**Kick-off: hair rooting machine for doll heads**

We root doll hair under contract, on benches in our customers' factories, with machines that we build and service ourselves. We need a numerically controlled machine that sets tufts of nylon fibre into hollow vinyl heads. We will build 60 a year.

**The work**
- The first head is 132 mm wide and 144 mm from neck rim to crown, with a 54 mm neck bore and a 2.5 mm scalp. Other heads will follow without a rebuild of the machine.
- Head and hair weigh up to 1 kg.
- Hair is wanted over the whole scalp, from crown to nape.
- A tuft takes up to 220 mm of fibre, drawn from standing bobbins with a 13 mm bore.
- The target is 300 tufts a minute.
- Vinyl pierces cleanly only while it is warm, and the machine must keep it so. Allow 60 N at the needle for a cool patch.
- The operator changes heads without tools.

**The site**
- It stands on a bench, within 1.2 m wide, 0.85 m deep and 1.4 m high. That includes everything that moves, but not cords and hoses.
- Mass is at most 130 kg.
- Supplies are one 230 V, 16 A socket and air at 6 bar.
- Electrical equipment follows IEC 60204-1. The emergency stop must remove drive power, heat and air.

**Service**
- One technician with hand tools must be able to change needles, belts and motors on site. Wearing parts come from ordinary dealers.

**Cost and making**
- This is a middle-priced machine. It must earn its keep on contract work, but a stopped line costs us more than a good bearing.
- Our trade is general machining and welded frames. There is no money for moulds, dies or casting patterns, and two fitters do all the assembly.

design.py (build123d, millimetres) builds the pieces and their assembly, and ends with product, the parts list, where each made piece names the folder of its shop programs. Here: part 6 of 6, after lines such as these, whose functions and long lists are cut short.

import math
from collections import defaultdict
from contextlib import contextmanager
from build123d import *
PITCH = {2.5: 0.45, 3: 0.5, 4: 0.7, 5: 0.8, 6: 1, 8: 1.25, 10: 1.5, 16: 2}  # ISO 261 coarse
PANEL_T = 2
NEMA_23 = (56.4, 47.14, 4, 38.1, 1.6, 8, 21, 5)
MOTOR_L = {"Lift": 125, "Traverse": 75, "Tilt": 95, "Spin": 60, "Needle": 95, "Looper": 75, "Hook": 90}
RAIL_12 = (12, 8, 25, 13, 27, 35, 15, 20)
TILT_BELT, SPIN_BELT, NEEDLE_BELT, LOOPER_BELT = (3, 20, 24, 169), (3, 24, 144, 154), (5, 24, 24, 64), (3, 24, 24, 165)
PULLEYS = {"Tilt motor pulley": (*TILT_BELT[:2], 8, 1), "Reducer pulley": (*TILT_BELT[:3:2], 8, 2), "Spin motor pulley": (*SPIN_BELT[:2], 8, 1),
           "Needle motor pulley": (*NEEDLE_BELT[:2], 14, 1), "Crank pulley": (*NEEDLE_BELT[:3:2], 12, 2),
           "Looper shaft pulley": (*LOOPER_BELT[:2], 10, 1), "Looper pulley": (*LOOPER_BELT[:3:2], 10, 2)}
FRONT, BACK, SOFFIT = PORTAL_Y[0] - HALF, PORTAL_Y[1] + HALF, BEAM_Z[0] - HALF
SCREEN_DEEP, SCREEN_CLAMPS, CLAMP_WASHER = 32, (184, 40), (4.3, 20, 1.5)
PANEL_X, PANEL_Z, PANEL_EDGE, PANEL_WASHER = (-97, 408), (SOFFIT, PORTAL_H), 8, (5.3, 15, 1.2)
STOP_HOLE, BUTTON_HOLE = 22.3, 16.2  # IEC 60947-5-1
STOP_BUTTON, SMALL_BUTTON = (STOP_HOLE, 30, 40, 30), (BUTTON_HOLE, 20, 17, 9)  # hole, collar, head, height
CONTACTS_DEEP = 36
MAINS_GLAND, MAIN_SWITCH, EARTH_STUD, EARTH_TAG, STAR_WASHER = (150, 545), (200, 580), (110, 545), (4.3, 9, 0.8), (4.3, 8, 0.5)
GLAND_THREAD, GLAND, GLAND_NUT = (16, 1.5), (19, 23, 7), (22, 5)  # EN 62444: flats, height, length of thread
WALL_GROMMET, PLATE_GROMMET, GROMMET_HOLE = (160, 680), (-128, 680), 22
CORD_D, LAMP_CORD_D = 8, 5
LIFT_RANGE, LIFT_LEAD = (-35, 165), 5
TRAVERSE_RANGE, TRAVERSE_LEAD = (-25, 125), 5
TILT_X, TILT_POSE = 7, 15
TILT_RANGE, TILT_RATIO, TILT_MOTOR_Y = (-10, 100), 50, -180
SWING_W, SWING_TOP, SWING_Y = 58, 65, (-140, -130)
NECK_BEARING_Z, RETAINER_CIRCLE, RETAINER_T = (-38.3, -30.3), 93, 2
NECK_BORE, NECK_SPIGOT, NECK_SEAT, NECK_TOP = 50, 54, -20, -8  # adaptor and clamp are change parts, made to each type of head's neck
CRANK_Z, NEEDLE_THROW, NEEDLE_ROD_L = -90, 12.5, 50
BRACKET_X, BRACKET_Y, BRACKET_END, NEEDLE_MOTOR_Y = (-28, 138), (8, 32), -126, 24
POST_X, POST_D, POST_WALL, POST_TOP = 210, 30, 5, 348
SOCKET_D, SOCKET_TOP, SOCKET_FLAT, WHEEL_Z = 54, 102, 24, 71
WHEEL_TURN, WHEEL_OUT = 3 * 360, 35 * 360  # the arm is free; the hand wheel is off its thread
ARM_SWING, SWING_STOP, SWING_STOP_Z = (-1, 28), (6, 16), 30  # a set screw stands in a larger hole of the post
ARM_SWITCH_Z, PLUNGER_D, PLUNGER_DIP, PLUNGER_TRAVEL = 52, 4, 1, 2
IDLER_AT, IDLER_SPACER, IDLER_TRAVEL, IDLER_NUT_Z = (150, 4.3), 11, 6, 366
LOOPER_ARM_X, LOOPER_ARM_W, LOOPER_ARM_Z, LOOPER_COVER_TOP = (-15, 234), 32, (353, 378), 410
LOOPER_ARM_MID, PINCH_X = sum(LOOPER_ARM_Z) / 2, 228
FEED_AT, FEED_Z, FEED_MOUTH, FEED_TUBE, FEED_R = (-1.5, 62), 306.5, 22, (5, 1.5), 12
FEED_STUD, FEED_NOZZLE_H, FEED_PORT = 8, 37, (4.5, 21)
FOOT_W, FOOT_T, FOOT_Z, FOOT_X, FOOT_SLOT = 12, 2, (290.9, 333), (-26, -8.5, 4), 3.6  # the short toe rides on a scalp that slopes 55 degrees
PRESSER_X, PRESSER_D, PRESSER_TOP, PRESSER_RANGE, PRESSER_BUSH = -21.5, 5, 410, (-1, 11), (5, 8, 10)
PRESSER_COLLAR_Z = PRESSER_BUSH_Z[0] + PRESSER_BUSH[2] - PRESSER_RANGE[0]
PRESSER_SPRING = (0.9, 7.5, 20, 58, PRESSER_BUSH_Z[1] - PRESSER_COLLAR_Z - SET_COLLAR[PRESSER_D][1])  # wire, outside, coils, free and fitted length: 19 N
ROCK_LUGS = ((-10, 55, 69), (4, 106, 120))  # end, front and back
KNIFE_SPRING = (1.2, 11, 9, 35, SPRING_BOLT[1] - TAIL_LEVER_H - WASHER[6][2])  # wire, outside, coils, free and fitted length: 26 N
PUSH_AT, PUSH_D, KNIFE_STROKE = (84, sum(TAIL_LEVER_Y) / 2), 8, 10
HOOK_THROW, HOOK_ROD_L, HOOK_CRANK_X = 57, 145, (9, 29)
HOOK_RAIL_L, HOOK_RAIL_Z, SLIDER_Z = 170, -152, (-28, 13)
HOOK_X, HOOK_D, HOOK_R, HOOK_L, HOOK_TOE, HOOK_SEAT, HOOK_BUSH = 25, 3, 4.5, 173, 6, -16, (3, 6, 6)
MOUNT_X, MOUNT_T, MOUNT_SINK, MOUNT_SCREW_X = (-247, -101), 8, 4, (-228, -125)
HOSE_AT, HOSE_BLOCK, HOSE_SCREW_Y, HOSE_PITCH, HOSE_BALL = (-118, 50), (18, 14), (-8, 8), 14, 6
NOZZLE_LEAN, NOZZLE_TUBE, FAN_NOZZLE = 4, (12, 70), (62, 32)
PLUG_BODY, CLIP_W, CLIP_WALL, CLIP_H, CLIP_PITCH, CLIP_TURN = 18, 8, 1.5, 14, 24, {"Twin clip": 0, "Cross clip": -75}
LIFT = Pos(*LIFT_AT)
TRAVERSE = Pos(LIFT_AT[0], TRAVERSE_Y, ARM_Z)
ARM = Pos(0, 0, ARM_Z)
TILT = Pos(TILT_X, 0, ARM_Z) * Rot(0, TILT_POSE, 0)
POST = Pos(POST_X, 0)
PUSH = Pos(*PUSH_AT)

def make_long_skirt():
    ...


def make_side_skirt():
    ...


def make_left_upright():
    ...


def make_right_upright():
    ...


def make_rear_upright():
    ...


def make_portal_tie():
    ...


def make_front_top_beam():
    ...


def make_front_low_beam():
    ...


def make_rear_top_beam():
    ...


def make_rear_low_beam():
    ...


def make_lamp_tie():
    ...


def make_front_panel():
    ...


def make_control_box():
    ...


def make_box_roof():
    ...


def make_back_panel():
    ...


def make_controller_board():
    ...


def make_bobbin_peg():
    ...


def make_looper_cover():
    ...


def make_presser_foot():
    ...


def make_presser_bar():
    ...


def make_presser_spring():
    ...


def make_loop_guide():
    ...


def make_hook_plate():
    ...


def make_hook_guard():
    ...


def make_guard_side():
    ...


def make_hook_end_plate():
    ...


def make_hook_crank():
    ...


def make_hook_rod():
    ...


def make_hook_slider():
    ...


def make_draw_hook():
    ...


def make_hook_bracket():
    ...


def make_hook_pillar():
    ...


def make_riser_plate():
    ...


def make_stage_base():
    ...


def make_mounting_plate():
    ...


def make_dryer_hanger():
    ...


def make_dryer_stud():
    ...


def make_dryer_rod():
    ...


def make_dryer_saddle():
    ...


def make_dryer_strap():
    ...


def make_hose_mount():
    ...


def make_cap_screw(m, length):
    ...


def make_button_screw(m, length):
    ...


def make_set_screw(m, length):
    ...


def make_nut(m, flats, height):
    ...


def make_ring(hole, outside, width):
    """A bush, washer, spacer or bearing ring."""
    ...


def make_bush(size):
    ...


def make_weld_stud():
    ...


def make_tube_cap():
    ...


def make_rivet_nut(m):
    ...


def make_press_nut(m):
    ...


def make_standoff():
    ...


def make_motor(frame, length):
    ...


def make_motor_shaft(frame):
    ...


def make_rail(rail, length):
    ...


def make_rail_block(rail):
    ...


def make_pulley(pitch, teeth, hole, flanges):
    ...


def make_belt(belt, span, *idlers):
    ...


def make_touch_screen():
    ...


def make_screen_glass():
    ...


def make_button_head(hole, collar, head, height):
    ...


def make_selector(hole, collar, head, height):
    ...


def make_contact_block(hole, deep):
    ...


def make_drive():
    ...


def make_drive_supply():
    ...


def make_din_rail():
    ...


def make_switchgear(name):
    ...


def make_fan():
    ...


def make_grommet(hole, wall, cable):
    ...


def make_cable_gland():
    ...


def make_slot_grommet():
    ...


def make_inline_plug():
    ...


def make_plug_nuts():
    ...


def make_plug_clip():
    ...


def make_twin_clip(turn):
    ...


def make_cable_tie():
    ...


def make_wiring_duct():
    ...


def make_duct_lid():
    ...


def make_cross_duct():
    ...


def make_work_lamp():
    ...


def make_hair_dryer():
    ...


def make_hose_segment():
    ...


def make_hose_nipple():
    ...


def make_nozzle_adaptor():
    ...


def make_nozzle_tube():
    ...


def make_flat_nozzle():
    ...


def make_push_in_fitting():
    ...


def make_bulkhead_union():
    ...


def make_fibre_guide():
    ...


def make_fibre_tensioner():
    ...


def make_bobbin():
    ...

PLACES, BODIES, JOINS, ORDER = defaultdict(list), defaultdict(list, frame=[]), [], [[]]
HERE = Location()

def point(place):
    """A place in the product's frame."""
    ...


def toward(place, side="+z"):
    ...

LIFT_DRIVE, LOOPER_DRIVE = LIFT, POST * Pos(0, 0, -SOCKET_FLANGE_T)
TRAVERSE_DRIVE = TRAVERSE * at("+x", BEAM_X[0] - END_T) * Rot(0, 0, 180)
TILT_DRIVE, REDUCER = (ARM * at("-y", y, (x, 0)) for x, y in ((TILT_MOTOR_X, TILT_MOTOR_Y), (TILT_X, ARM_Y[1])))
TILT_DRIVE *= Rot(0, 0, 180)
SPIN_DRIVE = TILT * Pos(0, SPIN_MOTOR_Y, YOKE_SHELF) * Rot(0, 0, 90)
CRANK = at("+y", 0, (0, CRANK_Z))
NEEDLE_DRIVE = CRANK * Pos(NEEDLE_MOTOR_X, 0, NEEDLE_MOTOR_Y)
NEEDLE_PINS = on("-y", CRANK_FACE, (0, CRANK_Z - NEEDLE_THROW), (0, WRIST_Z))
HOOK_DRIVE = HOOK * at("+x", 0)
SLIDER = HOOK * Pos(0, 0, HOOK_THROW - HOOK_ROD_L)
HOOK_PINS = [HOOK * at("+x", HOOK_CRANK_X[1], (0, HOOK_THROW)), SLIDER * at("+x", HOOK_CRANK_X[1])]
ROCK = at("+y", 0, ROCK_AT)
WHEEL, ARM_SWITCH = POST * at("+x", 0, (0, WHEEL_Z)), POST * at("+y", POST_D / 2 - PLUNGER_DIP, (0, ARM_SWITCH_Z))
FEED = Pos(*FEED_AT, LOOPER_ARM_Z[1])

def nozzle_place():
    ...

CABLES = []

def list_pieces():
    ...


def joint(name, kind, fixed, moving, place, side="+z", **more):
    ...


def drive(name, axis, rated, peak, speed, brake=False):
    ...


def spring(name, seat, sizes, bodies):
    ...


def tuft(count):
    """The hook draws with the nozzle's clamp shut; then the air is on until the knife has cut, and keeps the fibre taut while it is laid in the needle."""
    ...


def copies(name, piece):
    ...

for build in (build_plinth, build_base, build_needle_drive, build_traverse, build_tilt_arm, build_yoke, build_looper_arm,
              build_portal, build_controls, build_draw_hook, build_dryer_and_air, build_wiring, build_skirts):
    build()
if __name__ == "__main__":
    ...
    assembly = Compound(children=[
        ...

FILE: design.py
        *copies("Presser spring", make_presser_spring()),  # Presser spring
        *copies("Presser bar", make_presser_bar()),  # Presser bar
        *copies("Presser foot", make_presser_foot()),  # Presser foot
        *copies("Loop guide", make_loop_guide()),  # Loop guide
        *copies("Cap screw M4x25", make_cap_screw(4, 25)),  # Cap screw M4x25
        *copies("Idler spacer", make_ring(5.1, 8, IDLER_SPACER)),  # Idler spacer
        *copies("Cap screw M5x40", make_cap_screw(5, 40)),  # Cap screw M5x40
        *copies("Looper shaft pulley", make_pulley(*PULLEYS["Looper shaft pulley"])),  # Looper shaft pulley
        *copies("Looper belt", make_belt(LOOPER_BELT, POST_X, IDLER_AT)),  # Looper belt
        *copies("Looper cover", make_looper_cover()),  # Looper cover
        *copies("Left upright", make_left_upright()),  # Left upright
        *copies("Right upright", make_right_upright()),  # Right upright
        *copies("Rear upright", make_rear_upright()),  # Rear upright
        *copies("Front low beam", make_front_low_beam()),  # Front low beam
        *copies("Rear low beam", make_rear_low_beam()),  # Rear low beam
        *copies("Front top beam", make_front_top_beam()),  # Front top beam
        *copies("Rear top beam", make_rear_top_beam()),  # Rear top beam
        *copies("Portal tie", make_portal_tie()),  # Portal tie
        *copies("Lamp tie", make_lamp_tie()),  # Lamp tie
        *copies("Tube cap", make_tube_cap()),  # Tube cap
        *copies("Rivet nut M5", make_rivet_nut(5)),  # Rivet nut M5
        *copies("Cap screw M10x30", make_cap_screw(10, 30)),  # Cap screw M10x30
        *copies("Wiring duct", make_wiring_duct()),  # Wiring duct
        *copies("Button screw M4x12", make_button_screw(4, 12)),  # Button screw M4x12
        *copies("Duct lid", make_duct_lid()),  # Duct lid
        *copies("Cross duct", make_cross_duct()),  # Cross duct
        *copies("Bobbin peg", make_bobbin_peg()),  # Bobbin peg
        *copies("Cap screw M6x12", make_cap_screw(6, 12)),  # Cap screw M6x12
        *copies("Bobbin", make_bobbin()),  # Bobbin
        *copies("Work lamp", make_work_lamp()),  # Work lamp
        *copies("Control box", make_control_box()),  # Control box
        *copies("Press nut M4", make_press_nut(4)),  # Press nut M4
        *copies("Press nut M3", make_press_nut(3)),  # Press nut M3
        *copies("Fan", make_fan()),  # Fan
        *copies("Grommet", make_grommet(GROMMET_HOLE, PANEL_T, 17)),  # Grommet
        *copies("Slot grommet", make_slot_grommet()),  # Slot grommet
        *copies("Toothed washer", make_ring(*STAR_WASHER)),  # Toothed washer
        *copies("Earth tag", make_ring(*EARTH_TAG)),  # Earth tag
        *copies("Cable gland", make_cable_gland()),  # Cable gland
        *copies("Gland nut", make_nut(GLAND_THREAD[0], *GLAND_NUT)),  # Gland nut
        *copies("Stepper drive", make_drive()),  # Stepper drive
        *copies("Servo drive", make_drive()),  # Servo drive
        *copies("Standoff", make_standoff()),  # Standoff

        *copies("Controller board", make_controller_board()),  # Controller board
        *copies("Back panel", make_back_panel()),  # Back panel
        *copies("Drive supply", make_drive_supply()),  # Drive supply
        *copies("DIN rail", make_din_rail()),  # DIN rail
        *copies("Control supply", make_switchgear("Control supply")),  # Control supply
        *copies("Safety relay", make_switchgear("Safety relay")),  # Safety relay
        *copies("Contactor", make_switchgear("Contactor")),  # Contactor
        *copies("Dryer relay", make_switchgear("Dryer relay")),  # Dryer relay
        *copies("Breaker", make_switchgear("Breaker")),  # Breaker
        *copies("Main switch knob", make_selector(STOP_HOLE, 30, 28, 12)),  # Main switch knob
        *copies("Main switch", make_contact_block(STOP_HOLE, CONTACTS_DEEP)),  # Main switch
        *copies("Button screw M4x6", make_button_screw(4, 6)),  # Button screw M4x6
        *copies("Box roof", make_box_roof()),  # Box roof
        *copies("Lamp cord grip", make_grommet(BUTTON_HOLE, PANEL_T, LAMP_CORD_D + 0.2)),  # Lamp cord grip
        *copies("Front panel", make_front_panel()),  # Front panel
        *copies("Weld stud", make_weld_stud()),  # Weld stud
        *copies("Panel washer", make_ring(*PANEL_WASHER)),  # Panel washer
        *copies("Emergency stop", make_button_head(*STOP_BUTTON)),  # Emergency stop
        *copies("Emergency stop contacts", make_contact_block(STOP_HOLE, CONTACTS_DEEP)),  # Emergency stop contacts
        *copies("Stop button", make_button_head(*SMALL_BUTTON)),  # Stop button
        *copies("Contact block", make_contact_block(BUTTON_HOLE, CONTACTS_DEEP)),  # Contact block
        *copies("Start button", make_button_head(*SMALL_BUTTON)),  # Start button
        *copies("Reset button", make_button_head(*SMALL_BUTTON)),  # Reset button
        *copies("Mode selector", make_selector(*SMALL_BUTTON)),  # Mode selector
        *copies("Button screw M5x16", make_button_screw(5, 16)),  # Button screw M5x16
        *copies("Touch screen", make_touch_screen()),  # Touch screen
        *copies("Screen glass", make_screen_glass()),  # Screen glass
        *copies("Clamp washer", make_ring(*CLAMP_WASHER)),  # Clamp washer
        *copies("Mounting plate", make_mounting_plate()),  # Mounting plate
        *copies("Button screw M6x20", make_button_screw(6, 20)),  # Button screw M6x20
        *copies("Plate grommet", make_grommet(GROMMET_HOLE, MOUNT_T, 17)),  # Plate grommet
        *copies("Stage base", make_stage_base()),  # Stage base
        *copies("Cap screw M6x35", make_cap_screw(6, 35)),  # Cap screw M6x35
        *copies("Riser plate", make_riser_plate()),  # Riser plate
        *copies("Cap screw M6x25", make_cap_screw(6, 25)),  # Cap screw M6x25
        *copies("Hook pillar", make_hook_pillar()),  # Hook pillar
        *copies("Hook plate", make_hook_plate()),  # Hook plate
        *copies("Hook bracket", make_hook_bracket()),  # Hook bracket
        *copies("Hook motor", make_motor(NEMA_23, MOTOR_L["Hook"])),  # Hook motor
        *copies("Hook motor shaft", make_motor_shaft(NEMA_23)),  # Hook motor shaft
        *copies("Hook rail", make_rail(RAIL_12, HOOK_RAIL_L)),  # Hook rail
        *copies("Hook rail block", make_rail_block(RAIL_12)),  # Hook rail block
        *copies("Hook slider", make_hook_slider()),  # Hook slider
        *copies("Hook crank", make_hook_crank()),  # Hook crank
        *copies("Hook rod", make_hook_rod()),  # Hook rod
        *copies("Hook end plate", make_hook_end_plate()),  # Hook end plate
        *copies("Hook bush", make_bush(HOOK_BUSH)),  # Hook bush
        *copies("Fibre guide", make_fibre_guide()),  # Fibre guide
        *copies("Draw hook", make_draw_hook()),  # Draw hook
        *copies("Hook guard", make_hook_guard()),  # Hook guard
        *copies("Guard side", make_guard_side()),  # Guard side
        *copies("Cap screw M6x70", make_cap_screw(6, 70)),  # Cap screw M6x70
        *copies("Fibre tensioner", make_fibre_tensioner()),  # Fibre tensioner
        *copies("Dryer hanger", make_dryer_hanger()),  # Dryer hanger
        *copies("Dryer stud", make_dryer_stud()),  # Dryer stud
        *copies("Dryer rod", make_dryer_rod()),  # Dryer rod
        *copies("Set screw M6x8", make_set_screw(6, 8)),  # Set screw M6x8
        *copies("Dryer saddle", make_dryer_saddle()),  # Dryer saddle
        *copies("Hair dryer", make_hair_dryer()),  # Hair dryer
        *copies("Dryer strap", make_dryer_strap()),  # Dryer strap
        *copies("Hose mount", make_hose_mount()),  # Hose mount
        *copies("Push-in fitting", make_push_in_fitting()),  # Push-in fitting
        *copies("Hose nipple", make_hose_nipple()),  # Hose nipple
        *copies("Hose segment", make_hose_segment()),  # Hose segment
        *copies("Nozzle adaptor", make_nozzle_adaptor()),  # Nozzle adaptor
        *copies("Nozzle tube", make_nozzle_tube()),  # Nozzle tube
        *copies("Flat nozzle", make_flat_nozzle()),  # Flat nozzle
        *copies("Plug clip", make_plug_clip()),  # Plug clip
        *copies("Inline plug", make_inline_plug()),  # Inline plug
        *copies("Plug nuts", make_plug_nuts()),  # Plug nuts
        *copies("Twin clip", make_twin_clip(CLIP_TURN["Twin clip"])),  # Twin clip
        *copies("Cross clip", make_twin_clip(CLIP_TURN["Cross clip"])),  # Cross clip
        *copies("Cable tie", make_cable_tie()),  # Cable tie
        *copies("Bulkhead union", make_bulkhead_union()),  # Bulkhead union
        *copies("Bulkhead nut", make_nut(14, 19, 5)),  # Bulkhead nut
        *copies("Long skirt", make_long_skirt()),  # Long skirt
        *copies("Side skirt", make_side_skirt()),  # Side skirt
    ])
    product = {
        "name": "industrial hair rooting machine, numerically controlled",
        "yearly": 60,
        "pieces": list_pieces(),
        "bodies": BODIES,
        # Bronze bushes, press nuts and the threaded insert are drawn at their holes' sizes, without the oversize that holds them
        "joins": JOINS,
        # Each range is its axis's own travel. At work the controller keeps the needle post inside the neck adaptor: tilt up to 42 degrees, which carries the
        # needle from the crown of this head to 20 mm under its temples. Traverse and tilt are then limited to their rated currents, whose force the
        # post bears (635 MPa, and by estimate about 830 MPa on the lowest rows, still to be tested), and trip on lag. The rest of the travel takes the empty yoke off the post, with the looper arm swung back
        "joints": [
            joint("lift", "slide", "frame", "lift", LIFT * ARM, range=LIFT_RANGE),
            joint("lift screw", "hinge", "frame", "lift screw", LIFT_DRIVE),
            joint("traverse", "slide", "lift", "traverse", TRAVERSE, "+x", range=TRAVERSE_RANGE),
            joint("traverse screw", "hinge", "traverse", "traverse screw", TRAVERSE_DRIVE),
            joint("tilt", "hinge", "traverse", "tilt", TILT * Pos(0, SWING_Y[0]), "+y", range=[end - TILT_POSE for end in TILT_RANGE]),
            joint("tilt input", "hinge", "traverse", "tilt input", REDUCER, "-z"),
            joint("tilt rotor", "hinge", "traverse", "tilt rotor", TILT_DRIVE, "-z"),
            joint("spin", "hinge", "tilt", "spin", TILT * Pos(0, 0, NECK_BEARING_Z[1])),
            joint("spin rotor", "hinge", "tilt", "spin rotor", SPIN_DRIVE),
            joint("needle", "hinge", "frame", "needle crank", CRANK * Pos(0, 0, BRACKET_Y[0])),
            joint("needle rotor", "hinge", "frame", "needle rotor", NEEDLE_DRIVE),
            joint("needle rod", "hinge", "needle crank", "needle rod", NEEDLE_PINS[0]),
            joint("needle bar", "slide", "frame", "needle bar", HERE, range=(0, 2 * NEEDLE_THROW)),
            joint("hand wheel", "screw", "frame", "hand wheel", WHEEL * Pos(0, 0, SOCKET_FLAT), pitch=PITCH[10], range=(0, WHEEL_OUT), comes_out=True, holds_by=["Hand wheel-1", "Post-1"]),
            joint("arm", "hinge", "frame", "arm", POST * Pos(0, 0, WHEEL_Z), "-z", range=ARM_SWING, after={"hand wheel": WHEEL_TURN}, holds_by=["Hand wheel-1", "Post-1"]),
            joint("arm switch", "slide", "frame", "plunger", ARM_SWITCH, range=(0, PLUNGER_TRAVEL)),
            joint("presser", "slide", "arm", "presser", Pos(PRESSER_X, 0, PRESSER_COLLAR_Z), range=PRESSER_RANGE),  # the scalp holds it 1 mm off its lower stop
            joint("looper", "hinge", "arm", "looper", Pos(0, 0, LOOPER_ARM_MID)),
            joint("idler", "hinge", "arm", "idler", Pos(*IDLER_AT, LOOPER_ARM_Z[1] + IDLER_SPACER)),
            joint("looper shaft", "hinge", "frame", "looper shaft", LOOPER_DRIVE),
            joint("hook", "hinge", "frame", "hook crank", HOOK_DRIVE),
            joint("hook rod", "hinge", "hook crank", "hook rod", HOOK_PINS[0]),
            joint("hook slide", "slide", "frame", "hook", SLIDER, "-z", range=(0, 2 * HOOK_THROW)),
            joint("knife", "slide", "frame", "push rod", PUSH, range=(0, KNIFE_STROKE)),
            joint("knife rocker", "hinge", "arm", "knife", ROCK * Pos(0, 0, ROCK_LUGS[0][2]), "-z", range=(0, 8)),
        ],
        "stops": [
            *[{"joint": "tilt", "at": end - TILT_POSE, "between": ["Swing plate-1", "Tilt buffer-1"]} for end in TILT_RANGE],
            *[{"joint": "arm", "at": end, "between": ["Post-1", "Set screw M6x16-1"]} for end in ARM_SWING],
            *[{"joint": "arm switch", "at": end, "between": ["Switch plunger-1", "Arm switch-1"]} for end in (0, PLUNGER_TRAVEL)],
            *[{"joint": "presser", "at": end, "between": [name, "Presser bush-1"]} for end, name in zip(PRESSER_RANGE, ("Set collar 5-1", "Presser foot-1"))],
            {"joint": "hand wheel", "at": 0, "between": ["Hand wheel-1", "Post-1"]},
            {"joint": "knife rocker", "at": 0, "between": ["Tail lever-1", "Rock housing-1"]},
            {"joint": "lift", "at": LIFT_RANGE[0], "between": ["Lift slide-1", "Long buffer-1"]},
            {"joint": "lift", "at": LIFT_RANGE[1], "between": ["Lift slide-1", "Buffer-1"]},
            {"joint": "traverse", "at": TRAVERSE_RANGE[1], "between": ["Saddle-1", "Buffer-2"]},
            {"joint": "traverse", "at": TRAVERSE_RANGE[0], "between": ["Saddle-1", "Buffer-3"]},
            *[{"joint": "knife", "at": end, "between": ["Knife piston-1", "Knife cylinder-1"]} for end in (0, KNIFE_STROKE)],
        ],
        "loops": [
            {"between": ["needle rod", "needle bar"], "at": point(NEEDLE_PINS[1]), "axis": toward(NEEDLE_PINS[1])},
            {"between": ["hook rod", "hook"], "at": point(HOOK_PINS[1]), "axis": toward(HOOK_PINS[1])},
        ],
        "followers": [{"joint": name, "between": pair, "toward": -1} for name, pair in (
            ("knife rocker", ["Rest button-1", "Push rod-1"]), ("arm switch", ["Switch plunger-1", "Post-1"]))],
        "springs": [spring("Knife spring-1", "blades", KNIFE_SPRING, ("knife", "arm")), spring("Knife spring-2", "return", KNIFE_SPRING, ("knife", "arm")),
                    spring("Presser spring-1", "presser", PRESSER_SPRING, ("presser", "arm"))],
        "couples": [
            {"follows": "lift screw", "drive": "lift", "ratio": -360 / LIFT_LEAD, "between": ["Lift screw-1", "Lift ball nut-1"], "unit": True},
            {"follows": "traverse screw", "drive": "traverse", "ratio": 360 / TRAVERSE_LEAD, "between": ["Traverse screw-1", "Traverse ball nut-1"], "unit": True},
            {"follows": "tilt input", "drive": "tilt", "ratio": -TILT_RATIO, "between": ["Reducer input-1", "Reducer output-1"], "unit": True},
            {"follows": "tilt rotor", "drive": "tilt input", "between": ["Tilt motor pulley-1", "Reducer pulley-1"], "belt": "Tilt belt-1"},
            {"follows": "spin rotor", "drive": "spin", "between": ["Spin motor pulley-1", "Neck pulley-1"], "belt": "Spin belt-1"},
            {"follows": "needle rotor", "drive": "needle", "between": ["Needle motor pulley-1", "Crank pulley-1"], "belt": "Needle belt-1"},
            {"follows": "looper shaft", "drive": "looper", "between": ["Looper shaft pulley-1", "Looper pulley-1"], "belt": "Looper belt-1"},
            {"follows": "idler", "drive": "looper", "between": [BODIES["idler"][0], "Looper pulley-1"], "belt": "Looper belt-1", "crossed": True},
        ],
        "drives": [
            drive("lift", "Lift", 1400, 3000, 150, brake=True),
            drive("traverse", "Traverse", 700, 1500, 200),
            drive("tilt", "Tilt", 15, 30, 90, brake=True),
            drive("spin", "Spin", 4, 5, 180),
            drive("needle", "Needle", 1.2, 3.5, 10800),
            drive("looper", "Looper", 0.6, 1.2, 10800),
            drive("hook", "Hook", 1, 1.8, 3000),
            {"joint": "knife", "by": ["Knife cylinder-1", "Knife piston-1"], "rated": 75, "peak": 100, "speed": 300},
        ],
        "tools": [{"on": "Neck adaptor-1", "at": point(TILT * Pos(0, 0, NECK_TOP)), "payload_kg": 1}],
        # Rails: 230 V 16 A from the mains cord through the breaker; 24 V 2.5 A from the control supply; 48 V 21 A from the drive supply, behind both contactors.
        # Each of the seven motors has a power cable (with the brake's cores on lift and tilt) and an encoder cable from its own drive, which also works the brake.
        # The emergency stop opens both channels of the safety relay, which drops two contactors in series: drives and dryer lose their power, and the brakes close.
        # Its third contact feeds all valves, so the dump valve vents the knife too. It closes again only on the reset button, with both mirror contacts made.
        # The arm switch lies in that feed of the valves and in the needle drive's safe torque off: with the arm swung back, neither needle nor knife can move.
        # The controller board reads three buttons, five home sensors, the fibre sensor and the safety contact, and switches valves, dryer relay, fan and lamp.
        # One RS-485 line runs from it to the touch screen. Another loads the coming moves into the drives, which all start them on one wire's pulse; their
        # ready contacts come back in series. The head is moved only while the needle's sensor shows it withdrawn.
        # Earth wires bond back, roof, front panel, box and portal, plinth and base plate.
        "cables": CABLES,
        "order": ORDER[0],
        # needle up, looper round and needle down take 35 ms each, and the head has 95 ms for its step of a few millimetres
        "show": [
            *[{"move": move, "seconds": 0.5} for move in ({"hand wheel": WHEEL_TURN}, {"arm": ARM_SWING[1]}, {"lift": 40}, {"tilt": 25, "traverse": -5.5, "lift": 30},
                                                          {"tilt": 0, "traverse": 0, "lift": 0}, {"arm": 0}, {"hand wheel": 0})],
            *tuft(1),
            {"move": {"spin": 180, "tilt": -12, "traverse": -5.4, "lift": 0.9}, "seconds": 1.2},
            *tuft(2),
            {"move": {"spin": 360, "tilt": 0, "traverse": 0, "lift": 0}, "seconds": 1.2},
        ],
        "spec": {"grams": 115000,  # an estimate: 75 kg above the table, 40 kg of table top and plinth
                 "volts": 230, "watts": 2300,
                 "flows": [{"of": "air", "bar": 6, "in": point(Pos(*HOSE_AT, SOFFIT - HOSE_BLOCK[1] - 12)), "out": point(nozzle_place() * Pos(0, 0, NOZZLE_TUBE[1] + FAN_NOZZLE[1] - 2))},
                           {"of": "air", "bar": 6, "in": point(FEED * Pos(0, FEED_PORT[1] - 2, FEED_PORT[0])), "out": point(Pos(FEED_AT[0], FEED_MOUTH + 1, FEED_Z))}],
                 "loads": [{"on": "Presser foot-1", "newtons": 60, "way": [0, 0, 1], "at": point(Pos(0, FOOT_SLOT, FOOT_Z[0]))}]},
    }
